**Kick-off: autonomous twin-disc floor scrubber-dryer**

Schools, clinics and small shops that buy from our catalogue struggle to staff evening floor cleaning. We will offer them a battery robot that wets, scrubs and dries level indoor floors by itself and finishes with a dust mop. A caretaker looks after it, not a technician.

Plan for 300 a year. We are a sheet-metal and welding shop. There will be no hardened mould tools at this volume, and two fitters assemble with hand tools.

**Work**
- Scrub a path of at least 600 mm, with 15 to 25 kg on the floor until the brushes are worn out.
- Pick the water up again, also in turns.
- Start with at least 50 L of clean water. Carry 128 kg of liquid, detergent included, for the day someone refills before emptying.
- Travel at 0.9 m/s or more, and climb 5% ramps fully laden.
- Run five hours on a charge at light duty. The system is 24 V, to suit customers' chargers, and 1,400 W with every load at its rating.

**Fit**
- Pass a 950 mm opening and turn round in a 1.5 m aisle.
- At most 1,400 mm long and 1,250 mm high, mop included.
- At most 190 kg dry, for tail lifts.
- Take stocked consumables: 13-inch three-lug disc brushes, 800 x 210 mm mop covers and 38 mm hose.

**People and surroundings**
- Stop when the front touches something, and stay off descending stairs.
- An emergency stop within reach from behind and from one side must cut every drive.
- With a flat battery, one person can push it by a grip 850 to 1,100 mm high.
- Brushes and squeegee come off without tools.
- Wet detergent, lint and 5 to 40 °C.

**Design reasoning**

## What 318 kg on wet floors asks for

The limits give 190 + 128 = 318 kg, or 3,120 N. I allow 2% for rolling. On a 5% ramp the drive must push 0.07 x 3,120 = 218 N. Three more cases set sizes: water moving between tanks during a job, brushes that shorten, and a squeegee that catches on a door frame.

## Choosing the layout

| Choice | Taken | Alternative and why it loses |
|---|---|---|
| Drive | Two rear hub wheels, steered by speed difference; nose castor | One driven, steered nose wheel: it carries only 225/555 = 41% of the liquid's weight and needs a steering axis |
| Tanks | Dirty above clean | Side by side: 60 kg moving 265 mm across a 466 mm track shifts 335 N from one drive wheel to the other |
| Deck lift | Parallel links, 140 mm | One arm of that length: a 25 mm drop tilts the brushes 10° |
| Squeegee | Curved, swinging 25° each way | Fixed to the frame: askew in a turn, it loses water at one tip |

The machine turns about its drive axle. The bumper's front is the farthest point, 670 mm away, so a turn sweeps a 1.34 m circle. Stacking raises the water as the job goes on. The battery therefore lies low, above the axle.

## A chassis around two brushes

Two 330 mm discs, 332 mm apart, fill the width, so the frame's backbone runs between their motors. Two pairs of 5 mm steel plates stand 90 mm apart under and over a 5 mm base plate. Front and rear plates overlap at the base plate, so they form one beam from castor to axle.

Each hub motor bolts to an 8 mm hanging plate. If the castor bore nothing, a wheel would take 1,560 N at 43 mm from the plate's middle, or 67 N m. Across the 54 mm left beside the plate's 30 mm hole that is 116 MPa, ignoring the gusset. S235 suffices.

The tanks stand on a 3 mm hat-shaped floor spanning 536 mm. Its weakest line runs through the holes that locate the tank's feet. With 1,260 N spread over the span and its ends free to turn, that line sees about 65 N m on the 210 mm of sheet that the holes leave under the tank, or 205 MPa. That calls for S355.

## Drives against their loads

| Axis | Need | Available |
|---|---|---|
| Each drive wheel | 218 N x 0.07 m / 2 = 7.6 N m | 20 N m rated, with spring brake |
| Each brush | 98 N x 0.3 friction x 0.146 m = 4.3 N m | 5.3 N m rated at 270 rpm |
| Deck lift | 27 kg through the leaning actuator: about 330 N with worn brushes | 750 N |
| Squeegee lift | 9 kg x 9.81 x 0.31 m / 0.085 m: under 330 N | 750 N |

The castor is rated at 150 kg. To overload it, the laden centre of mass would have to lie 262 mm ahead of the axle. The tanks' middle is 225 mm ahead, and the battery is over the axle.

## Keeping 20 kg on the brushes

The deck weighs about 27 kg with its brushes. Lowered, its actuator pin is free in slots, so the deck follows the floor. Two tension springs bear about 7 kg and leave 20 kg on the floor. As the bristles wear, the springs stretch further and leave about 18 kg. The 50 mm stroke covers 25 mm to the floor and 23 mm of wear.

A laser-cut drive plate takes the brush's three lugs in keyholes. Small nibs on spring leaves, cut in the same plate, hold the brush when the motor stops.

## Getting the water back

The blades are 780 mm wide against a 662 mm scrub path. The squeegee arm hinges, swings between two springs and rolls 2° each way. The beam hangs on two hand knobs in open slots, so it can pull out if it snags. Acetal rollers guard its tips.

A 340 W blower draws air from the dirty tank. Flutes and a coned floor stiffen that tank against the vacuum, and the cone sheds water towards the sump. A level probe stops the fan, with a float ball above it as backup.

## Feeling the front

The bumper slides 10 mm on two rods in level slots, so a blow on one corner can turn it. The slotted walls are 62 mm apart, and the bumper's lower edge is 59 mm under the rods, so a low blow does not jam it. Inductive sensors see the movement. Lidar, sonars and cameras slow the robot beforehand.

## Pieces a welding shop can make 300 times

| Pieces | Material | Process and what it asks |
|---|---|---|
| Chassis, deck, top plate | S235, 2 to 8 mm | Laser, fold or roll, weld, powder; flat blanks |
| Tank floor, squeegee lift | S355, 3 to 10 mm | Laser, fold or weld, zinc |
| Front wall, rear frame, links, drop-sensor brackets | S235 | Laser, fold, zinc |
| Flanks, rear cover, lid, console | Aluminium 5052, mostly 2 to 3 mm | Laser, fold, powder |
| Squeegee, drive plates, handle | Stainless 304 | Laser, roll, weld; bent tube for the handle |
| Pins; brush hubs | Stainless 420; aluminium 6061 | Turned |
| Rollers, spacers, rails | Acetal | Turned or sawn |
| Nose, top, trim, bumper | ABS, 3 to 4 mm | Vacuum-formed; the nose's recess flares at least 25° to release |
| Light band | Polycarbonate | Formed on the top's tool |
| Tanks | HDPE, 7 mm | Rotomoulded; rounded corners, drilled ports |
| Blades, skirts; cover seal | Natural rubber; foam | Cut from sheet |

Motors, actuators, castor, brushes, battery, valves, sensors and electronics are bought. The control board is our own, in FR4.

## Leads and hoses that must move

Power leads to the wheels, brushes and front bay run under the tank floor. Signal leads to the upper rear bay pass beside the tanks and sag there, so drips fall off before the electrics. Motor leads and solution hoses reach the deck in loops that give with its lift. The suction hose has a bow for the squeegee's drop and swing. A 1.2 m drain hose is stowed at the rear with its mouth above the water.

Both stop buttons, the charge socket and the brake release share one loop. Opening it drops the contactor and the actuators' relay.

## Building and looking after it

The chassis is welded in a jig, then takes bumper carrier, wheels, castor, deck and squeegee lift. Valves, tank floor and tanks follow from above. The front wall and rear frame arrive fitted out from the bench. Top plate, blower and covers close the machine; battery, bumper, brushes, squeegee and mop come last.

Brushes twist off, and two knobs free the squeegee. The battery leaves through the rear door: the suction hose pulls off by hand, four thumb screws free the door, then the detergent can slides out and uncovers two M6 screws.

## Check against the brief

- **Scrub path, 600 mm:** met, 662 mm overall. The discs are 2 mm apart; whether splayed bristles close that strip is to be tested.
- **Brush load, 15 to 25 kg:** met by calculation, 20 kg new and 18 kg worn.
- **Pick-up in turns:** missed on the spot: the brushes wet the floor out to 486 mm from the axle's middle, the blades reach 431 mm at most. Before such turns the control must stop the water, dry the floor and lift the brushes. The rest is to be tested.
- **Clean water, 50 L:** met, 0.215 m² x 0.286 m = about 61 L.
- **128 kg of liquid:** to be tested. The tank floor holds on stress; its sag, the clean tank under a full dirty one and the chassis beam need a load test. The sag must first be worked out: with free ends it would be 12 mm, and the tank's rear feet clear the battery by 2 mm.
- **0.9 m/s:** met, 1.0 m/s.
- **5% ramp:** met on torque; wet grip and brake holding are to be tested.
- **Five hours:** to be tested. 80 Ah / 16 A = 5 h leaves nothing in reserve, so light duty must average 16 A or less. Brushes and fan at full power cut it to an estimated 2.5 h. At 270 rpm the brushes alone take 2 x 4.3 N m x 28.3 rad/s / 24 V = 10 A before losses, so slower settings or a larger battery must be worked out.
- **24 V, 1,400 W:** met: wheels 600, brushes 300, fan 340 and the rest about 160 W; 58 A against an 80 A main fuse. Customers must be asked whether their chargers suit LiFePO4.
- **950 mm opening:** met, 852 mm over the mop's fringe.
- **1.5 m aisle:** met, 1.34 m.
- **Length and height:** met, 1,229 of 1,400 and 1,100 of 1,250 mm.
- **190 kg dry:** met on an estimate of 165 kg; to be weighed.
- **Stocked brushes, mop and hose:** met: 13-inch, 800 x 210 mm and 38 mm.
- **Stop on touch:** missed for things under 75 mm high, such as toes, until the bumper reaches lower, and for overhanging edges, which meet the shell above the 172 mm high bumper and are left to the cameras. To be tested for the rest. The bumper's springs take little energy, so the approach must already be slow. For overhanging edges, the nose and top must carry pressure-sensitive pads across their front that stop the drives. Fitting them round windows and sonars has to be worked out, and adds cost.
- **Stairs:** missed along a stair edge, to be tested ahead. Looking under the bumper, the drop sensors would see the floor only 170 mm ahead of the castor, which by estimate suffices to about 0.75 m/s. To stop the robot from full speed without the floor camera, they need (1.0 / 0.75)² x 170 = 302 mm. They therefore sit in the nose, 285 mm up and 20 mm ahead of the castor wheel's middle, and look out over the bumper through two holes in the trim. There they see the floor 20 + 285 x tan 47° x cos 10° = 321 mm ahead. Braking fully laden on a wet floor must show whether that is enough. They see only 139 mm to each side, and the drive wheels run at 233 mm: along a stair edge, each wheel needs its own sensor.
- **Emergency stops:** met at the rear, 775 mm up, and on the left. Low on the left flank, 221 mm above the floor, a standing person could not reach the button. It therefore sits at the left end of the console, opposite the key switch and 1,100 - 96 x sin 36° = 1,044 mm up.
- **Pushing by hand:** grip height met, 958 mm; a knob lifts both brakes without power. Effort is to be tested with brushes and squeegee down.
- **Tool-free brushes and squeegee:** met. Changing the blades themselves takes a hex key.
- **Detergent, lint and 5 to 40 °C:** to be tested.
- **300 a year:** no hardened moulds needed; the two fitters' hours per machine have yet to be worked out.

Three more weak spots stay open. The fan stops at about 43 L of dirty water (0.20 m² x 0.217 m), so a full clean tank may need an extra emptying; the buyer must be asked, and the water must stop with the fan. Squeegee rollers and mop stand 64 and 90 mm outside the bumper on each side and need touch sensors or a wider bumper. The chassis beam is only 25 mm deep below the base plate just behind the front plates, where it relies on the bolted tank floor to share the bending; that needs a load test.

The model that follows doesn't yet have the touch pads, lower bumper, touch protection at rollers and mop, or wheels' drop sensors. They hold up its release, because people could be hurt without them.

design.py (build123d, millimetres) builds the pieces and their assembly, and ends with product, the parts list, where each made piece names the folder of its shop programs. Its other words: bodies: what moves as one, the first standing still; joins: how the copies of a body hold; joints: a tree, each at 0 in the pose drawn; stops: copies that meet at the end of a range; loops: pins that close a linkage; rolls: how it runs on the floor; springs: their two ends; cables: drawn only; order: each copy with the way it comes from, and how far; show: about six seconds of the product at work; along: threaded on before the wire is fixed; carries: the load of its use; yearly: how many are made in a year; spec: the ratings, loads, sizes and flows of such a product; drives: what moves each axis; tools: tool points with their payload. Part 1 of 5:

FILE: design.py
"""Autonomous twin-disc floor scrubber-dryer. +x is the rear, -y the left flank, z = 0 the floor."""
import functools
import math

from build123d import *


def sin(a): return math.sin(math.radians(a))
def cos(a): return math.cos(math.radians(a))
def tan(a): return math.tan(math.radians(a))


UP, DOWN, FRONT, REAR, LEFT, RIGHT = (0, 0, 1), (0, 0, -1), (-1, 0, 0), (1, 0, 0), (0, -1, 0), (0, 1, 0)
SIDES = (-1, 1)  # left, right
ON, UNDER = (Align.CENTER, Align.CENTER, Align.MIN), (Align.CENTER, Align.CENTER, Align.MAX)
CLEAR = {3: 3.4, 4: 4.5, 5: 5.5, 6: 6.6, 8: 9}  # clearance holes, ISO 273
CLINCH = {4: 5.4, 5: 6.4, 6: 8.7}  # holes for self-clinching nuts

# Skin
HEIGHT, WAIST_Z, BAND_Z, BAND_SLANT, BAND_GAP, TOP_GAP = 1100, 974, 994, 0.6, 0.2, 0.4
FLANK_Y, FLANK_LEAN, PANEL_T = 319, 1.5, 2  # half width at the floor, lean in degrees
SHELL_Z, TRIM_Z, SKIRT_Z, WALL = 228, 203, 141, 3
SEAM_X = (-447, -330)  # rear edge of the white shell, at its foot and at the waist
NOSE = ((SHELL_Z, -673), (750, -632), (WAIST_Z, -598))  # z, x of the nose's centre line
NOSE_CENTRE, NOSE_FULLNESS, NOSE_LEVELS = -290, 2.65, (190, 390, 590, 790, 990)
NOTCH_Z, NOTCH_HALF = 282, (114, 104)
TRIM_TOP, TRIM_LAP, GLUE = 235, 4, 0.2  # lap behind the shell
RECESS_X, RECESS_Z, RECESS_HIGH, RECESS_LEAN, RECESS_HALF = -638, 428, 310, 5.7, (110, 98)
RECESS_SILL, RECESS_ROOF, RECESS_SIDE = 58, 35, 25  # flare of its walls, degrees
GRILLE, GRILLE_PITCH, GRILLE_UP, GRILLE_D = (15, 5), (13.3, 14.5), 82, 3
WINDOW_Z, WINDOW, WINDOW_LEAN, ROOF_WINDOW = 901, (84, 22), 9, (80, 13)
SONAR_Z, SONAR_D, NOSE_SONARS, FLANK_SONARS = 247, 18, (23.6, 27.3), (-379, -352, -61, -34)  # on the nose: degrees round it
STEP_X, REAR_SEAM_X = (-286, -221), (17, 0)  # the flank's step over the deck; its rear seam, foot and waist
REAR_X, REAR_FOOT_Z, OVERHANG_Z, TAIL_X = 116, 174, 830, 199
GAUGE_X, GAUGE_Y, GAUGE_Z, TICK_PITCH, TICKS = -293, -299, 462, 60, (26, 17, 17, 17, 26)
GAUGE_PORTS, GAUGE_D, GROMMET_D = (368, 572), 12, 16
PANEL_HOLE = 22.3
ROOF_X, ROOF_FALL, CREST_X, CONSOLE_FALL, LIP_Z = -80, 8, 38, 36, 984
CHAMFER = ((-598, 74), (-445, 55), (-300, 41), (-85, 19), (TAIL_X + 40, 13))  # x, how far the top's side leans in at full height
LID_REAR, LID_MARGIN, LID_GAP, FINGER = -98, 14, 1.5, (60, 26)
CONSOLE_X, CONSOLE_HALF, CONSOLE_LONG = -62, 260, 178
HANDLE_D, HANDLE_WALL, HANDLE_R, HANDLE_Y, HANDLE_Z, HANDLE_X, HANDLE_KNEE_Z, HANDLE_LEAN = 25, 2, 50, 274, 958, 382, 794, 33
HANDLE_FOOT_Z, HANDLE_BOLTS_Z, PLUG_LONG, PLUG_HEAD, PLUG_PLAY, PLUG_CENTRE = 615, (633, 743), 142, 4, 0.3, 2.4
BUMPER_X, BUMPER_END, BUMPER_HALF, BUMPER_FULLNESS, BUMPER_Z, BUMPER_TOP, BUMPER_T, BUMPER_WIDE = -730, -490, 336, 2.3, 75, 172, 4, 52
BUMPER_CUT, BUMPER_SCREWS, BUMPER_DRAFT = (-566, 104), (-38, 0, 38), 2

# Frame
BASE_Z, BASE_T, BASE_HALF, BASE_REAR, BASE_TAIL = 205, 5, 308, 111, (20, 222)
BASE_TOP = BASE_Z + BASE_T
SHEET_T, FLOOR_Z, FLOOR_HALF, FLOOR_X, FLOOR_LEGS = 3, 336, 268, (-555, 108), (-430, 15)
TOP_Z = WAIST_Z - PANEL_T - SHEET_T
TANK_TOP = TOP_Z - 9  # the moulded stack may come out 1% taller, and grows when warm
FRONT_WALL_X, REAR_WALL_X, REAR_FRAME_HALF = -525, -43, 287
CHEEK_Y, CHEEK_T, WELL_X, KEEL_NOSE = 45, 5, (-568, -268), (-300, 25)  # the nose: its tip, its depth
RIB_T, RIB_WIDE, RIB_TURNS, FOOT_TURNS = 12, 30, (-66, -24, 24, 66), (-53, -29, 29, 53)
DOOR, DOOR_Z = (336, 366), 398

# Running gear
AXLE_X, WHEEL_D, WHEEL_W, WHEEL_Y = -60, 140, 50, 233
AXLE_FLANGE, AXLE_PILOT, AXLE_BOLTS, WHEEL_PLATE_Y, WHEEL_PLATE_T, CASTOR_PLATE_T = (66, 10), 28, 50, 194, 8, 8
CASTOR_X, CASTOR_D, CASTOR_W, CASTOR_H, CASTOR_TRAIL, CASTOR_HOLES = -645, 75, 32, 100, 30, (51.5, 61.5)
PUSH_X, BUMP, GUIDE_X, GUIDE_Y, GUIDE_Z, BUMP_SENSOR_Y = -650, 10, (-622, -560), 115, 134, 78
CARRIER_T, GUIDE_SLOT, BUMPER_YAW, SPRING_D, SPRING_WIRE = 4, 14, 2.3, 15, 1.4
SPRING_LONG, ROD_LONG = (x - PUSH_X for x in GUIDE_X)  # springs and rods' heads bear on the guides' two walls
BUMP_REACH = GUIDE_X[0] + SHEET_T - PUSH_X - BUMP - 2  # of a sensor, from its nut inside the guide's front wall

# Scrub deck, drawn lifted. Lowered, it floats: the actuator's pin is free in its slots, 24 each way, and the rest of the stroke follows 23 of
# bristle wear. Two springs bear 7 of its 27 kg and leave 20 on the floor, 18 with worn brushes.
BRUSH_X, BRUSH_Y, BRUSH_D, BRUSH_Z = -335, 166, 330, 25
DECK_Z, DECK_T, DECK_R, GEARCASE_D = 116, 5, 174, 150
DECK_TOP = DECK_Z + DECK_T
GUARD_R, GUARD_Y, GUARD_Z, GUARD_TAIL, GUARD_BEND, GUARD_FLAT, SPLASH_Z, SPLASH_T = 180, 243, 90, (-107, 291), 16, 4, 56, 3
GUARD_SCREWS, GUARD_TAIL_SCREW, GUARD_TOP_SCREWS = (-49, 2), -150, (47, 260)
HUB_Z, HUB_D, HUB_LONG, HUB_BOLTS, SHAFT_D, KEY_W, KEY_DEEP = 85, 60, 27, 44, 20, 6, 2.8
DRIVE_T, DRIVE_R, MOTOR_BOLTS, PILOT_D, INLET_R = 5, 78, 120, 60, 92
LUG_R, LUG_TURN, LUG_SLOT, NIB_R, NIB_HIGH, NIB_TURN = 58, 22, 10.4, 2, 1, 3.5
LEAF_WIDE, LEAF_GAP, LEAF_TIP, LEAF_ROOT = 6, 5, -1.5, 100  # the drive plate's spring leaves; tip and root in degrees from a lug's seat
LINK_X, LINK_LONG, LINK_Z, LINK_T, LINK_HALF, PIN_D, PIN_HOLE = -540, 140, (146, 190), 4, 43.5, 10, 10.3
PIN_PLAY, PIN_TIP = 0.06, 4.2
RAM_LONG, RAM_SHUT, RAM_STROKE, RAM_EYE = 170, 155, 50, 20  # lift actuators, pin to pin with the squeegee lifted, and drawn in
RAM_TOP, RAM_LEAN, DECK_SLOT = (-405, 318), 31, 48  # the deck's actuator is drawn in
RAM_FOOT = (RAM_TOP[0] + RAM_SHUT * sin(RAM_LEAN), RAM_TOP[1] - RAM_SHUT * cos(RAM_LEAN))
RELIEF_X, RELIEF_Z, RELIEF_D, RELIEF_WIRE, ANCHOR_D, ANCHOR_NECK, ANCHOR_HOOK = -366, (318, 135), 18, 1.8, 6, 4, 13

# Squeegee, sized as it stands on the floor and drawn lifted. Lowered, it floats on its own weight: the crank pin is free in its slots,
# and the beam rolls with the floor on its rocker. Two springs centre its swing.
SQUEEGEE_LIFT, SQUEEGEE_SWING, SQUEEGEE_ROLL = 5.5, 25, 2
LIFT_X, LIFT_Z, LIFT_T, LIFT_FLOOR_T, CRANK, CRANK_SLOT = -160, 95, 5, 10, 85, 8
SWING_X, SWING_Z, ARM_Z, ARM_T, HORN_LONG, ARM_TUBE, ARM_TUBE_ENDS = -120, 58, 62, 5, 44, (40, 20, 2), (-22, 124)
ROLL_X, ROLL_Z, ROLL_HALF, ROLL_STOP_Y, JACK = 30, 95, 45, 30, (17, 15)
CENTRE_X, CENTRE_Y, CENTRE_D, CENTRE_WIRE = (-118, -5), 56, 16, 2
FRONT_ARC, REAR_ARC, BLADE_HALF = (-670, 811), (-419, 610), 386  # centre x and radius of the beam's two faces
BEAM_Z, BEAM_T, BEAM_WALL, BEAM_TOP_T, BLADE_T, STRAP_T = 20, 38, 5, 4, 3, 2
STRAP_SCREWS = {"front": (-24.6, -8, 0, 8, 24.6), "rear": (-31, -16, 0, 16, 31)}  # degrees
BLADE_NOTCHES, STRAP_BAR_D, STRAP_BAR_TURN = (-20, -7, 7, 20), 10, 26.9
ROLLER_X, ROLLER_Y, ROLLER_D, ROLLER_H, ROLLER_BORE, ROLLER_DISH = 62, 350, 100, 28, 12.2, (58, 24, 8)  # the dish: outside, hub, deep
POST_D, POST_LONG, POST_THREAD, POST_COLLAR, POST_SPIGOT, POST_CENTRE = 11.9, 30.5, 28.5, (18, 2), (8.1, 3.5), 2.4
BOSS_D, BOSS_LONG, BOSS_SPIGOT, BOSS_STEP, BOSS_BORE = 30, 37.8, 24, 7.9, 18
NOZZLE_D, NOZZLE_LONG, NOZZLE_WALL, NOZZLE_FOOT = 40, 50, 2.5, 14
NOZZLE_X, HOSE_BORE, HOSE_D, KNOB_X, KNOB_Y, WELD_NUT_PILOT = 166, 38, 44, 162, 75, 10.5
TRAIL_X, TRAIL_Y, TRAIL_Z, TRAIL_D = 70, 95, 27, 50  # the wheels run ahead of the beam, where they clear the mop in a turn
TRAIL_SET, WASHER_T = (-2, 8), 1.6  # their slots; they are set so that the blades lay over by 2

# Mop
MOP_X, MOP_LONG, MOP_WIDE, MOP_H, FRINGE, FRINGE_PITCH = 368, 800, 210, 22, 26, 14
MOP_PLATE_Z, BAIL_D, BAIL_X, BAIL_Y, BAIL_Z, SADDLE_Y = 15, 10, 60, 160, 180, 40
SADDLE, SADDLE_SCREWS, SADDLE_PLAY = (38, 16, 16), 26, 0.4

# Tanks and plumbing
TANK_X, TANK_HALF, TANK_WALL, TANK_CORNERS, TANK_EDGE, TANK_SPLIT_Z = (-512, -58), 265, 7, (170, 28), 20, 636
FEET, FOOT_D, FOOT_H = ((-400, -130), (-400, 130), (-150, -130), (-150, 130)), 120, 8
KEYS, KEY_D = ((-420, -175), (-420, 175), (-120, -205)), 60  # the dirty tank's feet
DOME, DOME_AT = (320, 32, 120), (-290, -20)  # its floor is a cone against the vacuum: across, high, run of the slope
SUMP_X, SUMP_WIDE, SUMP_Z, TANK_PLAY = -125, 84, 602, 6
FILLER, FILLER_D, FILLER_Z, FILLER_MOUTH = (-192, 190), 100, 1005, 74  # the clean tank's neck rises to the lid through a notch in the dirty tank
FLUTE_R, FLUTE_DEEP, FLUTE_X, FLUTE_Y = 30, 8, -200, (-58, 176)
NECK_X, NECK_D, NECK_Z, MOUTH_D = -300, 290, 1012, 236
PORTS = {"vacuum": (-140, 885), "suction": (60, 900), "drain": (90, 640)}  # y, z in the dirty tank's rear wall
LOW_LEVEL, HIGH_LEVEL, PROBE_HEAD, PROBE_REACH = (-140, 385), (-15, 860), (16, 29), 15  # y, z of the clean tank's sensor and of the dirty tank's probe; its head: across, high
SUCTION_OUT, EXHAUST, FAN_D, FAN_LUGS, FAN_MOUTH, BUFFER_H, GASKET = (0, 670), (5, -195), 145, 176, 54, 20, (60, 100, 25)
GASKET_SQUEEZE = 9
GASKET_SEAT = TANK_X[1] - REAR_WALL_X + GASKET[2] - GASKET_SQUEEZE  # from the frame's face
DRAIN_X, DRAIN_Y, DRAIN_R, DRAIN_CLIPS_Z, DRAIN_LOW, DRAIN_TOP = REAR_X + 30, 222, 55, (500, 780), 400, 930  # the drain hose is stowed in a loop, its mouth above the water
DAM_INSET, DAM, DAM_REAR = 36, (8, 10), (-54, 264)
TRAIN_X, TRAIN_Y, TRAIN_Z, PIPE_THREAD, OUTLET_D = -245, 212, 245, 20.955, 16  # valve train, G1/2
BATTERY, BATTERY_X, BATTERY_EAR, RAIL_H, RAIL_Y, RAIL_SCREWS = (290, 320, 110), -60, 22, 6, 152, 230
CAN, CAN_X, CAN_GUIDE = (116, 316, 228), 48, (80, 40)  # the guide: long, high

# Electrics
LIDAR_X, CLIFF, CLIFF_HIGH, CLIFF_TILT, CLIFF_SPLAY = -608, (-635, 86), 75, 47, 10  # the drop sensors look out over the bumper, and see the floor 321 ahead of the castor
HINGE_X, HINGE_Z, HINGE_Y, HINGE_BARREL, HINGE_SHAFT, LID_OPEN = -38, 1074, 200, 12, 8, 100
SCREEN, KEY_SWITCH, REAR_STOP, CHARGE_SOCKET, RELEASE = (250, 152), (190, 96), (0, 775), (-110, 640), (-215, 640)
BOARD, BOARD_CORNER, BOARD_AT, BOARD_T, STANDOFF_H = (170, 110), 3, (0, 420), 1.6, 10
BOARD_HOLES = ((-80, -50), (80, -50), (-80, 50), (80, 50), (-8, -37), (-8, 47))
PLUG_ROWS = {-47: {"supply": -66, "contactor": -52, "water valve": -41, "right bumper": -28, "right cliff": -15, "deck actuator": 2, "squeegee actuator": 20, "left cliff": 37, "left bumper": 50, "low level": 64},
             -32: {"right sonars": -64, "left sonars": 50}, 36: {"converter": -64},
             47: {"key": -64, "drivers": -50, "computer": -34, "side stop": -21, "high level": 20, "rear stop": 34, "dosing pump": 48, "light strip": 62}}  # the board's sockets: up, across
PLUGS = {name: (u, v) for v, plugs in PLUG_ROWS.items() for name, u in plugs.items()}


# ---------------------------------------------------------------- lines of the skin

def flank_y(z):
    return FLANK_Y - z * tan(FLANK_LEAN)


def seam_x(z):
    return SEAM_X[0] + (SEAM_X[1] - SEAM_X[0]) * (z - SHELL_Z) / (WAIST_Z - SHELL_Z)


def nose_x(z):
    return sum(x * math.prod((z - q) / (p - q) for q, _ in NOSE if q != p) for p, x in NOSE)


def oval(turn, long, wide, fullness):
    """A point on a full oval, so many degrees round from its front."""
    r = (abs(cos(turn)) ** fullness + abs(sin(turn)) ** fullness) ** (-1 / fullness)
    return Vector(-long * r * cos(turn), wide * r * sin(turn))


def nose_skin(turn, z):
    long = NOSE_CENTRE - nose_x(z)
    wide = flank_y(z) / (1 - ((NOSE_CENTRE - seam_x(z)) / long) ** NOSE_FULLNESS) ** (1 / NOSE_FULLNESS)
    return oval(turn, long, wide, NOSE_FULLNESS) + Vector(NOSE_CENTRE, 0, z)


def bumper_skin(turn, z):
    lean = (z - BUMPER_Z) * tan(BUMPER_DRAFT)
    return oval(turn, BUMPER_END + 20 - BUMPER_X - lean, BUMPER_HALF - lean, BUMPER_FULLNESS) + Vector(BUMPER_END + 20, 0, z)


def top_skin(turn, z):
    """The chamfered side of the top: round the nose to 80 degrees, then back along the flank."""
    def waist(t):
        p, end = nose_skin(math.copysign(min(abs(t), 80), t), WAIST_Z), nose_skin(80, WAIST_Z)
        run = max(abs(t) - 80, 0)
        return p + Vector(run * 5.4, math.copysign((flank_y(WAIST_Z) - end.Y) * (1 - math.exp(-run / 3)), t))
    p, along = waist(turn), (waist(turn + 0.5) - waist(turn - 0.5)).normalized()
    weights = [1 / (1 + ((p.X - x) / 90) ** 2) ** 2 for x, _ in CHAMFER]
    slope = (CHAMFER[3][1] - CHAMFER[0][1]) / (CHAMFER[3][0] - CHAMFER[0][0])
    ramp = lambda x: slope * 60 * -math.log(1 + math.exp((CHAMFER[3][0] - x) / 60))
    lean = ramp(p.X) + sum(w * (inset - ramp(x)) for w, (x, inset) in zip(weights, CHAMFER)) / sum(weights)
    return p + Vector(along.Y * lean, -along.X * lean, HEIGHT - WAIST_Z) * ((z - WAIST_Z) / (HEIGHT - WAIST_Z))


def outward(skin, turn, z):
    return (skin(turn, z + 1) - skin(turn, z - 1)).cross(skin(turn + 0.1, z) - skin(turn - 0.1, z)).normalized()


def inside(skin, turn, z, inset=0.0):
    """The point at height z that lies so far under the skin."""
    n = outward(skin, turn, z)
    return skin(turn, z) - Vector(n.X, n.Y) * (inset / (n.X ** 2 + n.Y ** 2))


def row(skin, z, inset, reach, count=12):
    return [(p.X, p.Y) for p in (inside(skin, reach * k / count, z, inset) for k in range(-count, count + 1))]


def roof_z(x):
    return HEIGHT - max(ROOF_X - x, 0) * tan(ROOF_FALL) - max(x - CREST_X, 0) * tan(CONSOLE_FALL)


def roof_line(front, rear):
    return [(x, roof_z(x)) for x in (front, ROOF_X, CREST_X, rear) if front <= x <= rear]


def rim_row(inset):
    """The roof's rim round the lid, in plan, so far inside it."""
    def rim(turn, level):
        z = WAIST_Z
        for _ in range(8):
            z = roof_z(min(top_skin(turn, z).X, ROOF_X))
        p = top_skin(turn, z)
        return Vector(p.X, p.Y, level)
    return row(rim, 0, inset, 135, 15)


def on_roof(points):
    return [((x - ROOF_X) / cos(ROOF_FALL), y) for x, y in points]


def flank_plane(side):
    """The flank's outer face, with z outward."""
    return Plane((0, side * FLANK_Y, 0), x_dir=(-side, 0, 0), z_dir=(0, side * cos(FLANK_LEAN), sin(FLANK_LEAN)))


def on_flank(side, x, z):
    return Vector(x, side * flank_y(z), z)


def side_view(y=0.0):
    """A plane for outlines in x and z, whose normal points to the left."""
    return Plane.XZ.offset(-y)


ROOF = Plane((ROOF_X, 0, HEIGHT), x_dir=(cos(ROOF_FALL), 0, sin(ROOF_FALL)), z_dir=(-sin(ROOF_FALL), 0, cos(ROOF_FALL)))
CONSOLE = Plane((CREST_X, 0, HEIGHT), x_dir=(cos(CONSOLE_FALL), 0, -sin(CONSOLE_FALL)), z_dir=(sin(CONSOLE_FALL), 0, cos(CONSOLE_FALL)))
RECESS = Plane((RECESS_X, 0, RECESS_Z), x_dir=LEFT, z_dir=(-cos(RECESS_LEAN), 0, sin(RECESS_LEAN)))
FORE_EYE = Plane((nose_x(WINDOW_Z), 0, WINDOW_Z), x_dir=LEFT, z_dir=(-cos(WINDOW_LEAN), 0, sin(WINDOW_LEAN)))
DOWN_EYE = Plane(RECESS.from_local_coords((0, RECESS_HIGH + 11 * tan(RECESS_ROOF), 11)), x_dir=LEFT, z_dir=(-sin(RECESS_ROOF + RECESS_LEAN), 0, -cos(RECESS_ROOF + RECESS_LEAN)))
FRONT_WALL = Plane((FRONT_WALL_X, 0, 0), x_dir=LEFT, z_dir=FRONT)
REAR_WALL = Plane((REAR_WALL_X, 0, 0), x_dir=RIGHT, z_dir=REAR)
BACK = Plane((REAR_X, 0, 0), x_dir=RIGHT, z_dir=REAR)
LIFTED = Pos(LIFT_X, 0, LIFT_Z) * Rot(0, -SQUEEGEE_LIFT, 0) * Pos(-LIFT_X, 0, -LIFT_Z)
CRANK_PIN = (LIFTED * Pos(LIFT_X, 0, LIFT_Z + CRANK)).position


# ---------------------------------------------------------------- seats of screws and fittings (z points out of the work)

def seat(point, way):
    return Location(Plane(point, z_dir=way))


def pair(x, y, z, way):
    return [seat((x, side * y, z), way) for side in SIDES]


def grid(place, across, along, z=0.0):
    return [place * Pos(u, v, z) for u in sorted({-across / 2, across / 2}) for v in sorted({-along / 2, along / 2})]


def ring(place, d, count, z=0.0, start=0):
    return [place * Rot(0, 0, start + 360 * k / count) * Pos(d / 2, 0, z) for k in range(count)]


def both_hands(x=0, z=0):
    """Places for a piece drawn on the right, and for the same one swung round to the left."""
    return [Pos(x, 0, z) * Rot(0, 0, 90 - 90 * side) for side in SIDES]


def turned_over(seats):
    return [s * Rot(180, 0, 0) for s in seats]


def moved(place, seats):
    return [place * s for s in seats]


def sunk(seats, depth):
    return [s * Pos(0, 0, -depth) for s in seats]


def arc_seats(arc, radius, turns, z, way):
    return [seat((arc[0] + radius * cos(a), radius * sin(a), z), (way * cos(a), way * sin(a), 0)) for a in turns]


def hooked(a, b, axis, wire):
    """Place and length of a spring whose hooks lie in the grooves of two anchors."""
    way, past = (b - a).normalized(), (ANCHOR_NECK + wire) / 2
    return Location(Plane(a - way * past, x_dir=Vector(axis).cross(way), z_dir=way)), (b - a).length + 2 * past


BRUSHES = [Pos(BRUSH_X, side * BRUSH_Y, 0) for side in SIDES]
WHEELS = [Location(Plane((AXLE_X, side * WHEEL_Y, WHEEL_D / 2), x_dir=REAR, z_dir=(0, side, 0))) for side in SIDES]
GUARD_MID = (GUARD_Z + DECK_TOP) / 2
GUARDS = [Pos(BRUSH_X, side * BRUSH_Y, GUARD_MID) * Rot(90 - 90 * side, 0, 0) for side in SIDES]
GUARD_SEATS = [*(seat((GUARD_R * sin(a), GUARD_R * cos(a), 0), (sin(a), cos(a), 0)) for a in GUARD_SCREWS), seat((GUARD_TAIL_SCREW - BRUSH_X, GUARD_TAIL[1] - BRUSH_Y, 0), RIGHT)]
NOSE_SONAR_SEATS = [seat(nose_skin(side * a, SONAR_Z), outward(nose_skin, side * a, SONAR_Z)) for side in SIDES for a in NOSE_SONARS]
FLANK_SONAR_SEATS = [seat(on_flank(side, x, SONAR_Z), flank_plane(side).z_dir) for side in SIDES for x in FLANK_SONARS]
STOPS = [CONSOLE.location * Pos(KEY_SWITCH[1], -KEY_SWITCH[0]), BACK.location * Pos(*REAR_STOP)]  # on the console's left end, opposite the key, and at the rear
SCREEN_PLACE = CONSOLE.location * Pos(CONSOLE_LONG / 2 + 3, 0) * Rot(0, 0, 90)
KEY_PLACE = CONSOLE.location * Pos(KEY_SWITCH[1], KEY_SWITCH[0]) * Rot(0, 0, 90)
CAMERAS = [eye.location * Pos(0, 0, -32) for eye in (FORE_EYE, DOWN_EYE)]
VACUUM = REAR_WALL.location * Pos(*PORTS["vacuum"])
BUFFERS = ring(VACUUM, FAN_LUGS, 3, 0, 30)
PORT_SEATS = {name: seat((TANK_X[1], y, z), REAR) for name, (y, z) in PORTS.items()}
LEVEL_SEAT, PROBE_SEAT = REAR_WALL.location * Pos(*LOW_LEVEL), seat((TANK_X[1], *HIGH_LEVEL), REAR)
BUMP_SEATS = pair(GUIDE_X[0] + SHEET_T, BUMP_SENSOR_Y, GUIDE_Z, REAR)
TRAIN = [Location(Plane((TRAIN_X, TRAIN_Y - run, TRAIN_Z), x_dir=UP, z_dir=LEFT)) for run in (0, 20, 58, 118, 176)]  # elbow, cock, strainer, valve, manifold
INLETS = [b * Pos(INLET_R, 0, DECK_TOP) for b in BRUSHES]
DECK_RAM = Location(Plane((RAM_TOP[0], 0, RAM_TOP[1]), x_dir=(cos(RAM_LEAN), 0, sin(RAM_LEAN)), z_dir=(sin(RAM_LEAN), 0, -cos(RAM_LEAN))))
SQUEEGEE_RAM = Location(Plane(CRANK_PIN + Vector(RAM_LONG, 0, 0), x_dir=UP, z_dir=FRONT))
LINKS = [Pos(LINK_X, 0, z) for z in LINK_Z]
PIVOTS = [*((x, z) for x in (LINK_X, LINK_X + LINK_LONG) for z in LINK_Z), (LIFT_X, LIFT_Z), RAM_TOP, (CRANK_PIN.X + RAM_LONG, CRANK_PIN.Z), RAM_FOOT]
ROLL = seat((ROLL_X, 0, ROLL_Z), REAR)
ROLL_STOP = seat((ROLL_X, ROLL_STOP_Y, ROLL_Z), REAR)
JACKS = [s for way in SIDES for s in pair(KNOB_X + way * JACK[0], KNOB_Y - way * JACK[1], ARM_Z + ARM_T, UP)]
CENTRE_Z = ARM_Z + ARM_T + ANCHOR_HOOK
ANCHORS = [*(seat((RELIEF_X, side * (CHEEK_Y + CHEEK_T), z), (0, side, 0)) for z in RELIEF_Z for side in SIDES), *moved(LIFTED, pair(CENTRE_X[1], CENTRE_Y, ARM_Z + ARM_T, UP))]  # on spines, cheeks and swing arm
TALL_ANCHORS = moved(LIFTED, pair(CENTRE_X[0], CENTRE_Y, SWING_Z, UP))  # on the lift floor
RELIEFS, (RELIEF_LONG, _) = zip(*(hooked(*(Vector(RELIEF_X, side * (CHEEK_Y + CHEEK_T + ANCHOR_HOOK), z) for z in RELIEF_Z), RIGHT, RELIEF_WIRE) for side in SIDES))
CENTRES, (CENTRE_LONG, _) = zip(*(hooked(*(Vector(x, side * CENTRE_Y, CENTRE_Z) for x in CENTRE_X), UP, CENTRE_WIRE) for side in SIDES))

# Windows for the looms: size and corner radius, places
FLOOR_WINDOWS = (70, 60, 8), [Pos(50, 218, FLOOR_Z), Pos(66, -218, FLOOR_Z)]
BASE_WINDOWS = (44, 30, 8), [*(Pos(x, side * y, BASE_TOP) for x, y in ((-150, 232), (-561, 96)) for side in SIDES), Pos(-12, -241, BASE_TOP)]
LOOM_Y, LOOM_Z, LEAD_HOLE = 262, 922, Pos(-342, -272, TOP_Z + SHEET_T)
BAY_WINDOWS = (22, 44, 10), [*(REAR_WALL.location * Pos(side * LOOM_Y, LOOM_Z) for side in SIDES), Pos(70, 110, TOP_Z + SHEET_T)]

# Cased units: place, case (across, high, deep), screws apart (across, high)
EAR_T = 2
UNITS = {"Navigation computer": (FRONT_WALL.location * Pos(0, 580), (190, 130, 48), (206, 100)),
         "DC converter": (FRONT_WALL.location * Pos(-138, 430), (56, 110, 32), (0, 126)),
         "Gyro module": (FRONT_WALL.location * Pos(138, 430), (36, 40, 18), (0, 56)),
         "Wheel driver": (REAR_WALL.location * Pos(166, 786), (120, 100, 40), (136, 70)),
         "Brush and vacuum driver": (REAR_WALL.location * Pos(166, 910), (120, 84, 40), (136, 56)),
         "Main contactor": (REAR_WALL.location * Pos(200, 495), (50, 56, 62), (66, 0)),
         "Main fuse": (REAR_WALL.location * Pos(196, 415), (60, 30, 28), (76, 0)),
         "Dosing pump": (REAR_WALL.location * Pos(-70, 680), (48, 48, 70), (64, 0)),
         "Lidar": (Pos(LIDAR_X, 0, BASE_TOP), (60, 60, 46), (0, 76))}
CLIFF_FEET = [Pos(CLIFF[0], side * CLIFF[1], BASE_TOP) * Rot(0, 0, -side * CLIFF_SPLAY) for side in SIDES]
CLIFF_FACE, CLIFF_CASE, CLIFF_SCREWS, CLIFF_BOLTS = Pos(0, 0, CLIFF_HIGH) * Rot(0, CLIFF_TILT, 0), (22, 32, 20), (0, 46), pair(30, 20, SHEET_T, UP)
CLIFFS = [foot * CLIFF_FACE for foot in CLIFF_FEET]
BOARD_PLACE = FRONT_WALL.location * Pos(*BOARD_AT, STANDOFF_H)


def unit_seats(*names):
    return [s for name in names for s in grid(UNITS[name][0], *UNITS[name][2], EAR_T)]


def rib_seats(z, level, inset, way):
    return [seat((p.X, p.Y, level), way) for p in (inside(nose_skin, a, z, inset) for a in RIB_TURNS)]


AXLE_SEAT = WHEEL_PLATE_Y - WHEEL_Y  # along the wheel's axis, outward from its middle
FRONT_UNITS = ("Navigation computer", "DC converter", "Gyro module")
REAR_UNITS = ("Wheel driver", "Brush and vacuum driver", "Main contactor", "Main fuse", "Dosing pump")
TOP_TOP, FLOOR_FOOT, FORE_FOOT_Z, DOWN_FOOT_Z = TOP_Z + SHEET_T, FLOOR_Z + SHEET_T, 942, 682
RAIL_X, RAIL_LONG, FRONT_LEG = BATTERY_X + BATTERY_EAR / 2, BATTERY[0] + BATTERY_EAR, (-508, 70, 110)
SEATS = {
    "castor": turned_over(grid(Pos(CASTOR_X, 0, CASTOR_H - 2.5), *CASTOR_HOLES)),
    "wheels": turned_over([s for w in WHEELS for s in ring(w, AXLE_BOLTS, 4, AXLE_SEAT - WHEEL_PLATE_T, 45)]),
    "roll stop": [LIFTED * ROLL_STOP],
    "brush motors": turned_over([s for b in BRUSHES for s in ring(b, MOTOR_BOLTS, 4, DECK_Z, 45)]),
    "drive plates": turned_over([s for b in BRUSHES for s in ring(b, HUB_BOLTS, 3, HUB_Z - DRIVE_T, 60)]),
    "shaft ends": turned_over([b * Pos(0, 0, HUB_Z - DRIVE_T) for b in BRUSHES]),
    "guard tops": [s for way in SIDES for s in pair(BRUSH_X + way * GUARD_TOP_SCREWS[0], GUARD_TOP_SCREWS[1], DECK_TOP + SHEET_T, UP)],
    "left skirt": moved(GUARDS[0], GUARD_SEATS), "right skirt": moved(GUARDS[1], GUARD_SEATS),
    "bumper": [seat(inside(bumper_skin, a, BUMPER_TOP, BUMPER_WIDE / 2 - 2), UP) for a in BUMPER_SCREWS],
    "front strap": moved(LIFTED, arc_seats(FRONT_ARC, FRONT_ARC[1] - BLADE_T - STRAP_T, STRAP_SCREWS["front"], BEAM_Z + BEAM_T / 2, -1)),
    "rear strap": moved(LIFTED, arc_seats(REAR_ARC, REAR_ARC[1] + BLADE_T + STRAP_T, STRAP_SCREWS["rear"], BEAM_Z + BEAM_T / 2, 1)),
    "mop lugs": [s for x in (BAIL_X - 10, BAIL_X + 10) for s in pair(x, BAIL_Y + 46, BASE_Z - SHEET_T, DOWN)],
    "saddles": grid(Pos(MOP_X, 0, MOP_PLATE_Z + 4 + SADDLE[2]), SADDLE_SCREWS, 2 * SADDLE_Y),
    "battery rails": grid(Pos(RAIL_X, 0, BASE_TOP + RAIL_H), RAIL_SCREWS, 2 * RAIL_Y),
    "battery": pair(RAIL_X + BATTERY[0] / 2, RAIL_Y, BASE_TOP + RAIL_H + BASE_T, UP),
    "tank floor": [s for x in (-400, -220, -10) for s in pair(x, FLOOR_HALF + 17, BASE_TOP + SHEET_T, UP)],
    "front wall": [*pair(FRONT_WALL_X - 15, 182, FLOOR_FOOT, UP), *pair(FRONT_WALL_X - 15, 75, FLOOR_FOOT, UP)],
    "rear frame": [*pair(REAR_WALL_X + 17, 235, FLOOR_FOOT, UP), *pair(REAR_WALL_X + 17, 90, FLOOR_FOOT, UP)],
    "top plate": [*pair(FRONT_WALL_X - 13, 55, TOP_TOP, UP), *pair(REAR_WALL_X + 17, 245, TOP_TOP, UP), *pair(REAR_WALL_X + 17, 40, TOP_TOP, UP)],
    "top legs": [*pair(FRONT_LEG[0] + 22, sum(FRONT_LEG[1:]) / 2, TOP_TOP + SHEET_T, UP), *pair(5, HINGE_Y - 17, TOP_TOP + SHEET_T, UP)],
    "flank tops": [s for x in (-290, -70) for s in pair(x, 277, WAIST_Z, UP)],
    "flank feet": [s for x in (-425, -335) for s in pair(x, 301, BASE_Z, DOWN)],  # the flanks hook onto these heads
    "rear cover top": [*pair(70, 277, WAIST_Z, UP), *pair(176, 200, WAIST_Z, UP)],
    "rear cover foot": pair(104, 110, TRIM_Z, DOWN),
    "shell top": rib_seats(TOP_Z, TOP_TOP, 23, UP),
    "shell foot": [seat((p.X, p.Y, BASE_Z), DOWN) for p in (inside(nose_skin, a, BASE_TOP, 22) for a in FOOT_TURNS)],
    "handle": [s for z in HANDLE_BOLTS_Z for s in pair(REAR_X + HANDLE_D, HANDLE_Y, z, REAR)],
    "door": grid(BACK.location * Pos(0, DOOR_Z, PANEL_T), DOOR[0] + 22, DOOR[1] - 60),
    "console": [s for run in (40, CONSOLE_LONG - 25) for s in grid(CONSOLE.location * Pos(run, 0), 0, 488)],
    "screen": turned_over(grid(SCREEN_PLACE, SCREEN[0] + 16, SCREEN[1] - 40, -SHEET_T - EAR_T)),
    "front units": unit_seats(*FRONT_UNITS), "rear units": unit_seats(*REAR_UNITS),
    "lidar": unit_seats("Lidar"), "cliff sensors": [s for c in CLIFFS for s in grid(c, *CLIFF_SCREWS, EAR_T)], "cliff brackets": [s for foot in CLIFF_FEET for s in moved(foot, CLIFF_BOLTS)],
    "water valve": grid(Pos(TRAIN_X, TRAIN[3].position.Y - 29, BASE_TOP), 50, 0, EAR_T),
    "camera brackets": [s for z in (FORE_FOOT_Z, DOWN_FOOT_Z) for s in grid(FRONT_WALL.location * Pos(0, z), 70, 0, PANEL_T)],
    "cameras": turned_over([s for c in CAMERAS for s in grid(c, 45, 0, -PANEL_T)]),
    "board": [BOARD_PLACE * Pos(u, v, BOARD_T) for u, v in BOARD_HOLES],
    "vacuum": sunk(BUFFERS, -BUFFER_H - SHEET_T),
    "buffers": turned_over(sunk(BUFFERS, SHEET_T)),
    "can guide": pair(CAN_X + 2, CAN[1] / 2 + 16, FLOOR_Z + PANEL_T, UP),
    "drain clips": [BACK.location * Pos(DRAIN_Y, z, 4) for z in DRAIN_CLIPS_Z],
}


# ---------------------------------------------------------------- features

def drill(seats, d, depth=12):
    with Locations(*sunk(seats, -0.5)):
        Cylinder(d / 2, depth + 0.5, align=UNDER, mode=Mode.SUBTRACT)


def bore(plane, points, d, depth=40):
    """Holes square to the plane, reaching so far to each side of it."""
    with Locations(*(plane.location * Pos(*p) for p in points)):
        Cylinder(d / 2, 2 * depth, mode=Mode.SUBTRACT)


def window(plane, points, across, along, r=8, depth=12):
    with BuildSketch(plane) as cut:
        with Locations(*points):
            SlotOverall(across, along) if r == along / 2 else RectangleRounded(across, along, r)
    extrude(cut.sketch, amount=depth, both=True, mode=Mode.SUBTRACT)


def loom_windows(size, places):
    for place in places:
        window(Plane(place), [(0, 0)], *size, depth=BASE_T + 1)


def slot(plane, a, b, wide, depth=12):
    """A slot square to the plane, between two centres."""
    with BuildSketch(plane) as cut:
        SlotCenterPoint((Vector(a) + Vector(b)) / 2, b, wide)
    extrude(cut.sketch, amount=depth, both=True, mode=Mode.SUBTRACT)


def outline(points, r=0.0):
    """A face through the points; a third number is that corner's own radius."""
    face = Face(Wire.make_polygon([p[:2] for p in points]))
    face = face if face.normal_at().Z > 0 else Face(Wire.make_polygon([p[:2] for p in reversed(points)]))
    for p in points:
        if radius := p[2] if len(p) > 2 else r:
            face = face.fillet_2d(radius, [face.vertices().sort_by_distance((*p[:2], 0))[0]])
    return face


def mirrored(half):
    return [*((x, -y, *r) for x, y, *r in half), *reversed(half)]


def curve_face(points, *more):
    """A face bounded by a fair curve through the points, then by straight lines or a second curve."""
    fair = lambda p: Edge.make_spline(p, parameters=list(range(len(p))))
    corners = [points[-1], *(p for part in more for p in ([part[0], part[-1]] if isinstance(part, list) else [part])), points[0]]
    curves = {(part[0], part[-1]): part for part in more if isinstance(part, list)}
    face = Face(Wire([fair(points), *(fair(curves[a, b]) if (a, b) in curves else Edge.make_line(a, b) for a, b in zip(corners, corners[1:]))]))
    return face if face.normal_at().Z > 0 else -face


def pad(plane, face, amount, mode=Mode.ADD, both=False):
    extrude(plane * face, amount=amount, dir=plane.z_dir, both=both, mode=mode)


def shifted(points, t):
    """The line that runs t to the left of the line through the points."""
    ways = [(Vector(b) - Vector(a)).normalized() for a, b in zip(points, points[1:])]
    lefts = [Vector(-w.Y, w.X) for w in (ways[0], *ways, ways[-1])]
    return [tuple(Vector(p) + (m + n) * (t / (1 + m.dot(n))))[:2] for p, m, n in zip(points, lefts, lefts[1:])]


def folded(points, t, r=None):
    """The section of a sheet that lies left of the line through the points, bent at inside radius r."""
    r, other = r or t, shifted(points, t)
    left = [(Vector(b) - Vector(a)).cross(Vector(c) - Vector(b)).Z > 0 for a, b, c in zip(points, points[1:], points[2:])]
    near = [points[0], *((*p, r + t * turn) for p, turn in zip(points[1:], left)), points[-1]]
    far = [other[0], *((*p, r + t * (not turn)) for p, turn in zip(other[1:], left)), other[-1]]
    return outline(near + far[::-1])


def flange(a, b, out, inward, t, long, angle=90, mitre=(0, 0)):
    """Bends a leg up from the edge a to b of a sheet's outer face. Gives the leg's far edge on its inner face, and its ways, for a foot."""
    a, b, out, inward = Vector(a), Vector(b), Vector(out).normalized(), Vector(inward).normalized()
    along, way = (b - a).normalized(), out * cos(angle) + inward * sin(angle)
    normal = inward * cos(angle) - out * sin(angle)
    section = Face(Wire.make_polygon([a, b, b + inward * t, a + inward * t]))
    add(Solid.revolve(section, angle, Axis(a + inward * 2 * t, out.cross(inward))))
    p, q = (e + (inward - normal) * 2 * t for e in (a, b))
    add(Solid.extrude(Face(Wire.make_polygon([p, q, q + way * long - along * mitre[1], p + way * long + along * mitre[0]])), normal * t))
    return p + way * long + normal * t, q + way * long + normal * t, way, -normal


def lathe(points, r=0.0, mode=Mode.ADD):
    """Revolves an outline in radius and z."""
    revolve(Plane.XZ * outline(points, r), Axis.Z, mode=mode)


def arc_band(centre, r0, r1, a0, a1):
    """A face between two radii about (centre, 0), from one angle to another."""
    at = lambda r, a: (centre + r * cos(a), r * sin(a))
    mid = (a0 + a1) / 2
    return Face(Wire([Edge.make_three_point_arc(at(r1, a0), at(r1, mid), at(r1, a1)), Edge.make_line(at(r1, a1), at(r0, a1)),
                      Edge.make_three_point_arc(at(r0, a1), at(r0, mid), at(r0, a0)), Edge.make_line(at(r0, a0), at(r1, a0))]))


def tube(points, r, d, bore_d=0.0):
    """A tube or rod along straight runs and bends of radius r."""
    with BuildLine() as path:
        FilletPolyline(*points, radius=r)
    with BuildSketch(Plane(points[0], z_dir=Vector(points[1]) - Vector(points[0]))) as section:
        Circle(d / 2)
        if bore_d:
            Circle(bore_d / 2, mode=Mode.SUBTRACT)
    sweep(section.sketch, path.wire())


def hexagon(across, z0, z1, mode=Mode.ADD):
    with BuildSketch(Plane.XY.offset(z0)) as section:
        RegularPolygon(across / 2, 6, major_radius=False)
    extrude(section.sketch, amount=z1 - z0, mode=mode)


def disc(d, z0, z1, mode=Mode.ADD, at=((0, 0),)):
    with Locations(*((x, y, z0) for x, y in at)):
        Cylinder(d / 2, z1 - z0, align=ON, mode=mode)


def block(x0, x1, y0, y1, z0, z1, mode=Mode.ADD, r=0.0):
    pad(Plane.XY.offset(z0), outline([(x0, y0), (x1, y0), (x1, y1), (x0, y1)], r), z1 - z0, mode)


# ---------------------------------------------------------------- formed covers

def lofted(skin, inset, levels, reach, count=12):
    return Solid.make_loft([(Pos(0, 0, z) * curve_face(row(skin, z, inset, reach, count))).outer_wire() for z in levels], ruled=len(levels) == 2)


@functools.cache
def nose_body(inset):
    return lofted(nose_skin, inset, NOSE_LEVELS, 88)


@functools.cache
def shell_body(inset):
    with BuildPart() as recess:
        for depth in (-inset, 40):
            sill, roof, side = (depth * tan(a) + inset / cos(a) for a in (RECESS_SILL, RECESS_ROOF, RECESS_SIDE))
            with BuildSketch(RECESS.offset(depth)):
                add(outline([(-RECESS_HALF[0] - side, -sill), (RECESS_HALF[0] + side, -sill), (RECESS_HALF[1] + side, RECESS_HIGH + roof), (-RECESS_HALF[1] - side, RECESS_HIGH + roof)], 18 + side))
        loft(ruled=True)
        fillet(recess.faces().sort_by(Axis(RECESS.origin, RECESS.z_dir))[0].edges(), 3 + inset)
    with BuildPart() as body:
        add(nose_body(inset))
        add(recess.part, mode=Mode.SUBTRACT)
        fillet(body.faces().sort_by(SortBy.AREA)[-1].inner_wires()[0].edges(), 7 - inset)
    return body.part


NOTCH_SLOPE = (NOTCH_HALF[0] - NOTCH_HALF[1]) / (NOTCH_Z - SHELL_Z)
NOTCH = [(-NOTCH_HALF[0] - 10 * NOTCH_SLOPE, SHELL_Z - 10), (-NOTCH_HALF[1], NOTCH_Z, 8), (NOTCH_HALF[1], NOTCH_Z, 8), (NOTCH_HALF[0] + 10 * NOTCH_SLOPE, SHELL_Z - 10)]
GRILLE_HOLES = [((i - (GRILLE[0] - 1) / 2) * GRILLE_PITCH[0], GRILLE_UP + (j - (GRILLE[1] - 1) / 2) * GRILLE_PITCH[1]) for j in range(GRILLE[1]) for i in range(GRILLE[0])]

SEAM_LEAN = math.degrees(math.atan2(SEAM_X[1] - SEAM_X[0], WAIST_Z - SHELL_Z))


def square_to_seam(point):
    return Plane(point, x_dir=LEFT, z_dir=(-cos(SEAM_LEAN), 0, sin(SEAM_LEAN)))


EYES = [(square_to_seam(FORE_EYE.offset(-2).origin), WINDOW), (square_to_seam(DOWN_EYE.offset(-2).origin), (ROOF_WINDOW[0], ROOF_WINDOW[1] * sin(RECESS_ROOF)))]
NOTCH_FACE = square_to_seam((nose_x(SHELL_Z), 0, SHELL_Z)) * Pos(0, -SHELL_Z) * outline(NOTCH)


def make_front_shell():
    with BuildPart() as shell:
        add(shell_body(0))
        add(shell_body(WALL), mode=Mode.SUBTRACT)
        pad(Plane.XZ, outline([(-700, SHELL_Z), (SEAM_X[0], SHELL_Z), (SEAM_X[1], WAIST_Z), (-700, WAIST_Z)]), 400, Mode.INTERSECT, both=True)
        extrude(NOTCH_FACE, 40, both=True, mode=Mode.SUBTRACT)
        for plane, size in EYES:
            window(plane, [(0, 0)], *size, r=size[1] / 2, depth=12)
        bore(RECESS, GRILLE_HOLES, GRILLE_D, 6)
        drill(sunk(NOSE_SONAR_SEATS, -2), SONAR_D)
    return shell.part


def tab_y(z):
    """Half the width of the trim's tab behind the notch."""
    return NOTCH_HALF[0] + TRIM_LAP - NOTCH_SLOPE * (z - SHELL_Z)


def make_lower_trim():
    with BuildPart() as trim:
        add(nose_body(WALL + GLUE))
        add(nose_body(2 * WALL + GLUE), mode=Mode.SUBTRACT)
        tab = [(-400, TRIM_TOP), *((-tab_y(z), z) for z in (TRIM_TOP, NOTCH_Z + 2 * TRIM_LAP))]
        pad(Plane.YZ.offset(SEAM_X[0]), outline([(-400, TRIM_Z), *tab, *((-y, z) for y, z in reversed(tab)), (400, TRIM_Z)]), -300, Mode.INTERSECT)
        drill(CLIFFS, 16, 60)  # the drop sensors look out here
    return trim.part


@functools.cache
def top_body(inset):
    roof = shifted([*roof_line(-700, CREST_X + (HEIGHT - LIP_Z) / tan(CONSOLE_FALL)), (TAIL_X + 4, WAIST_Z - 30)], -inset)
    with BuildPart() as body:
        add(lofted(top_skin, inset, (WAIST_Z - 40, HEIGHT + 8), 190, 19))
        pad(Plane.XZ, outline([roof[0], *((*p, 9 - inset) for p in roof[1:]), (roof[0][0], roof[-1][1])]), 400, Mode.INTERSECT, both=True)
        fillet(body.faces().filter_by(GeomType.BSPLINE).sort_by(SortBy.AREA)[-1].edges(), 7.5 - inset)
    return body.part


def band_end(side, z, gap):
    """The middle of the wall at the light band's slanted rear end."""
    return Vector(SEAM_X[1] + gap - (z - WAIST_Z) * BAND_SLANT, side * inside(top_skin, 80, z, WALL / 2).Y, z)


def band_profile(gap):
    top = BAND_Z + gap - BAND_GAP
    return [(-700, WAIST_Z - 10), *((band_end(1, z, gap).X, z) for z in (WAIST_Z - 10, top)), (-700, top)]


def lid_face(inset, rear, flat=lambda points: points):
    """The lid's D, so far inside the roof's rim."""
    with BuildSketch() as d:
        add(curve_face(flat(rim_row(inset))))
        with Locations(flat([(rear, 0)])[0]):
            Rectangle(400, 800, align=(Align.MIN, Align.CENTER), mode=Mode.SUBTRACT)
        fillet(d.vertices().group_by(Axis.X)[-1], 4)
    return d.face()


CONSOLE_END = CREST_X + CONSOLE_LONG * cos(CONSOLE_FALL)
CONSOLE_OPENING = [(CONSOLE_X - 1, -CONSOLE_HALF - 1), (CONSOLE_END + 1, -CONSOLE_HALF - 1), (CONSOLE_END + 1, CONSOLE_HALF + 1), (CONSOLE_X - 1, CONSOLE_HALF + 1)]


@functools.cache
def top_shell():
    with BuildPart() as shell:
        add(top_body(0))
        add(top_body(WALL), mode=Mode.SUBTRACT)
        block(-700, 300, -400, 400, WAIST_Z + TOP_GAP, HEIGHT + 10, Mode.INTERSECT)
    return shell.part


def make_top_surround():
    with BuildPart() as top:
        add(top_shell())
        pad(Plane.XZ, outline(band_profile(BAND_GAP)), 400, Mode.SUBTRACT, both=True)
        pad(Plane.XY.offset(BAND_Z + 20), lid_face(LID_MARGIN, LID_REAR + 2 * LID_GAP), 120, Mode.SUBTRACT)
        pad(Plane.XY.offset(LIP_Z), outline(CONSOLE_OPENING, 3.5), 140, Mode.SUBTRACT)
    return top.part


def make_light_band():
    with BuildPart() as band:
        add(top_shell())
        pad(Plane.XZ, outline(band_profile(0)), 400, Mode.INTERSECT, both=True)
    return band.part


@functools.cache
def bumper_body(inset):
    with BuildPart() as body:
        add(lofted(bumper_skin, inset, (BUMPER_Z - 10, BUMPER_TOP - inset), 100, 14))
        fillet(body.faces().sort_by(Axis.Z)[-1].edges().sort_by(SortBy.LENGTH)[-1], 6.5 - inset)
    return body.part


BUMPER_SIDE = [(-760, BUMPER_Z), (BUMPER_END, BUMPER_Z, 20), (BUMPER_END, BUMPER_CUT[1], 5), (2 * BUMPER_CUT[0] - BUMPER_END, 2 * BUMPER_TOP - BUMPER_CUT[1]), (-760, 2 * BUMPER_TOP - BUMPER_CUT[1])]


def countersink(seats, d):
    """For ISO 10642 screws."""
    with Locations(*seats):
        Cone(CLEAR[d] / 2, 1.12 * d + 0.1, 1.12 * d + 0.1 - CLEAR[d] / 2, align=UNDER, mode=Mode.SUBTRACT)
    drill(seats, CLEAR[d], 8)


def make_bumper():
    with BuildPart() as bumper:
        add(bumper_body(0))
        add(bumper_body(BUMPER_T), mode=Mode.SUBTRACT)
        pad(Plane.XZ, outline(BUMPER_SIDE), 400, Mode.INTERSECT, both=True)
        pad(Plane.XY.offset(BUMPER_TOP), curve_face(row(bumper_skin, BUMPER_TOP, BUMPER_WIDE, 90)), 10, Mode.SUBTRACT, both=True)
        countersink(SEATS["bumper"], 4)
    return bumper.part


def shell_rib(z, inset, reach, seats):
    with BuildPart() as rib:  # bonded inside the shell
        pad(Plane.XY.offset(z), curve_face(row(nose_skin, z + RIB_T, inset, reach), row(nose_skin, z + RIB_T, RIB_WIDE, reach)[::-1]), RIB_T)
        drill(seats, 3.3, RIB_T + BASE_T + 1)
    return rib.part


def make_upper_rib():
    return shell_rib(TOP_Z - RIB_T, WALL + 0.1, 76, SEATS["shell top"])


def make_lower_rib():
    return shell_rib(BASE_TOP, 2 * WALL + GLUE + 0.1, 60, SEATS["shell foot"])


def pane(size, lap, under):
    with BuildPart() as glass:
        with BuildSketch(Plane.XY.offset(-under)):
            SlotOverall(size[0] + lap, size[1] + lap)
        extrude(amount=-WALL)
    return glass.part


def make_camera_window():
    return pane(WINDOW, 6, WALL + 0.8)


def make_roof_window():
    return pane(ROOF_WINDOW, 6, WALL + 0.1)


# ---------------------------------------------------------------- sheet covers

BEND = 2 * PANEL_T  # from a flange's outer face to where its bend begins


def flank_panel(side, points):
    plane = flank_plane(side)
    pad(plane, outline([tuple(plane.to_local_coords(on_flank(side, *p)))[:2] for p in points]), -PANEL_T)


def flank_flange(side, a, b, long, **how):
    """A flange turned inward along a to b; the panel lies left of that way, seen from the left flank."""
    inward, a, b = -flank_plane(side).z_dir, on_flank(side, *a), on_flank(side, *b)
    flange(a, b, (b - a).cross(inward) * side, inward, PANEL_T, long, **how)


WAIST_BEND_Z = WAIST_Z - BEND * (1 - sin(FLANK_LEAN))
GAUGE_FACE = flank_plane(-1).shift_origin(on_flank(-1, GAUGE_X, GAUGE_Z))
TICK_LINES = [[GAUGE_FACE.from_local_coords((17 + run, (k - 2) * TICK_PITCH)) for run in (0, long)] for k, long in enumerate(TICKS)]

def flank(side):
    foot, step = TRIM_Z + BEND * (1 + sin(FLANK_LEAN)), SKIRT_Z + BEND
    corners = [(SEAM_X[0] + 1, foot), (STEP_X[0] + 1, foot), (STEP_X[1] + 2, step), (REAR_SEAM_X[0] - 0.5, step), (REAR_SEAM_X[1] - 0.5, WAIST_BEND_Z), (seam_x(WAIST_BEND_Z) + 1, WAIST_BEND_Z), (SEAM_X[0] + 1, SHELL_Z)]
    slant = Vector(corners[2]) - Vector(corners[1])
    with BuildPart() as panel:
        flank_panel(side, corners)
        flank_flange(side, corners[0], (corners[1][0] - 38, foot), 17, angle=90 + FLANK_LEAN)
        flank_flange(side, tuple(Vector(corners[1]) + slant * 0.06)[:2], tuple(Vector(corners[2]) - slant * 0.03)[:2], 38)
        flank_flange(side, (corners[2][0] + 3, step), corners[3], 14, angle=90 + FLANK_LEAN)
        flank_flange(side, corners[4], corners[5], 24, angle=90 - FLANK_LEAN)
        drill(SEATS["flank tops"], CLEAR[5], 4)
        drill(sunk(SEATS["flank feet"], -PANEL_T), CAP_HEAD[5] + 0.5, 4)
        drill(FLANK_SONAR_SEATS, SONAR_D, 4)
        if side < 0:  # level gauge and its scale
            with BuildSketch(GAUGE_FACE):
                SlotOverall(4 * TICK_PITCH + 16, GAUGE_D + 3, rotation=90)
            extrude(amount=-2 * PANEL_T, mode=Mode.SUBTRACT)
            with BuildSketch(GAUGE_FACE):
                for (start, _), long in zip(TICK_LINES, TICKS):
                    with Locations(GAUGE_FACE.to_local_coords(start)):
                        Rectangle(long, 0.3, align=(Align.MIN, Align.CENTER))
            extrude(amount=-0.3, mode=Mode.SUBTRACT)
    return panel.part


def make_left_flank():
    return flank(-1)


def make_right_flank():
    return flank(1)


def quarter(side):
    corners = [(REAR_SEAM_X[0] + 0.5, SKIRT_Z), (REAR_X, REAR_FOOT_Z), (REAR_X, OVERHANG_Z), (TAIL_X, WAIST_Z), (160, WAIST_Z), (160, WAIST_BEND_Z), (REAR_SEAM_X[1] + 0.5, WAIST_BEND_Z)]
    with BuildPart() as panel:
        flank_panel(side, corners)
        flank_flange(side, (156, WAIST_BEND_Z), corners[-1], 24, angle=90 - FLANK_LEAN)
        drill(SEATS["rear cover top"], CLEAR[5], 4)
    return panel.part


def make_left_quarter():
    return quarter(-1)


def make_right_quarter():
    return quarter(1)


def make_rear_panel():
    with BuildPart() as panel:
        pad(Plane.XZ, folded([(97, TRIM_Z), (REAR_X, TRIM_Z), (REAR_X, OVERHANG_Z), (TAIL_X, WAIST_Z), (164, WAIST_Z)], PANEL_T), 330, both=True)
        pad(Plane.YZ, outline([(side * (flank_y(z) - PANEL_T - 0.05), z) for side, z in ((-1, 190), (1, 190), (1, 990), (-1, 990))]), 300, Mode.INTERSECT)
        window(BACK, [(0, DOOR_Z)], *DOOR, r=4)
        window(BACK, [(-170, 700 + 12 * k) for k in range(9)] + [(-235, 400 + 12 * k) for k in range(9)], 70, 5, r=2.5)  # cooling air
        bore(BACK, [SUCTION_OUT, PORTS["drain"]], HOSE_D + 3, 4)
        bore(BACK, [REAR_STOP, CHARGE_SOCKET, RELEASE], PANEL_HOLE, 4)
        drill(sunk(SEATS["handle"], HANDLE_D), CLEAR[6], 4)
        drill(SEATS["door"] + SEATS["drain clips"], CLINCH[5], 8)
        drill(SEATS["rear cover top"] + SEATS["rear cover foot"], CLEAR[5], 4)
        drill(SEATS["battery"], 11, 20)
    return panel.part


def make_battery_door():
    with BuildPart() as door:
        with BuildSketch(BACK):
            with Locations((0, DOOR_Z + 2)):
                RectangleRounded(DOOR[0] + 42, DOOR[1] + 14, 34)
        extrude(amount=PANEL_T)
        window(BACK, [(0, DOOR_Z + 130)], 100, 10, r=5)
        drill(SEATS["door"], CLEAR[5], 4)
    return door.part


def open_box(across, along, high, t):
    """A floor on z = 0, -t thick, with four walls bent up."""
    x, y = across / 2 - t, along / 2 - t
    block(-x, x, -y, y, -t, 0)
    for way in SIDES:
        flange((way * x, -y + t, -t), (way * x, y - t, -t), (way, 0, 0), UP, t, high - t)
        flange((-x + t, way * y, -t), (x - t, way * y, -t), (0, way, 0), UP, t, high - t)


def make_lid():
    face = lid_face(LID_MARGIN + LID_GAP, LID_REAR, on_roof)
    with BuildPart() as lid:
        pad(ROOF, face, -WALL)
        bore(ROOF, [(face.bounding_box().min.X + FINGER[1] - FINGER[0], 0)], 2 * FINGER[0], 6)
    return lid.part


def make_lid_arm():
    """Gooseneck hinge arm, about its pivot."""
    under = lambda x, deep: (x - HINGE_X + deep * sin(ROOF_FALL), roof_z(x) - HINGE_Z - deep * cos(ROOF_FALL))
    with BuildPart() as arm:
        spoke = outline([(0, -11), (0, 11), under(-88, 2 * WALL), under(-116, 2 * WALL), (-80, -4)])  # meets the top frame when the lid is open
        pad(Plane.XY, Rot(0, 0, LID_OPEN) * spoke, 5)
        disc(22, 0, 5)
        pad(Plane.XY, arc_band(0, 71, 90, 171, 183 + LID_OPEN), 5)
        pad(Plane.XY, outline([under(-109.5, WALL), under(-300, WALL), under(-290, 10), under(-115, 30)]), 5)
        disc(HINGE_SHAFT, 0, 5, Mode.SUBTRACT)
    return arm.part


def make_console():
    with BuildPart() as console:
        pad(Plane.XZ, folded(roof_line(CONSOLE_X, CONSOLE_END)[::-1], WALL, 6), CONSOLE_HALF, both=True)
        fillet(console.edges().filter_by(lambda e: abs(e.length - WALL) < 0.01), 3)
        window(Plane(SCREEN_PLACE), [(0, 0)], SCREEN[0] - 20, SCREEN[1] - 12, r=3, depth=5)
        for place in (KEY_PLACE, STOPS[0]):
            bore(Plane(place), [(0, 0)], PANEL_HOLE, 5)
        drill(SEATS["console"], CLEAR[4], 5)
        drill(SEATS["screen"], 3, 8)
    return console.part
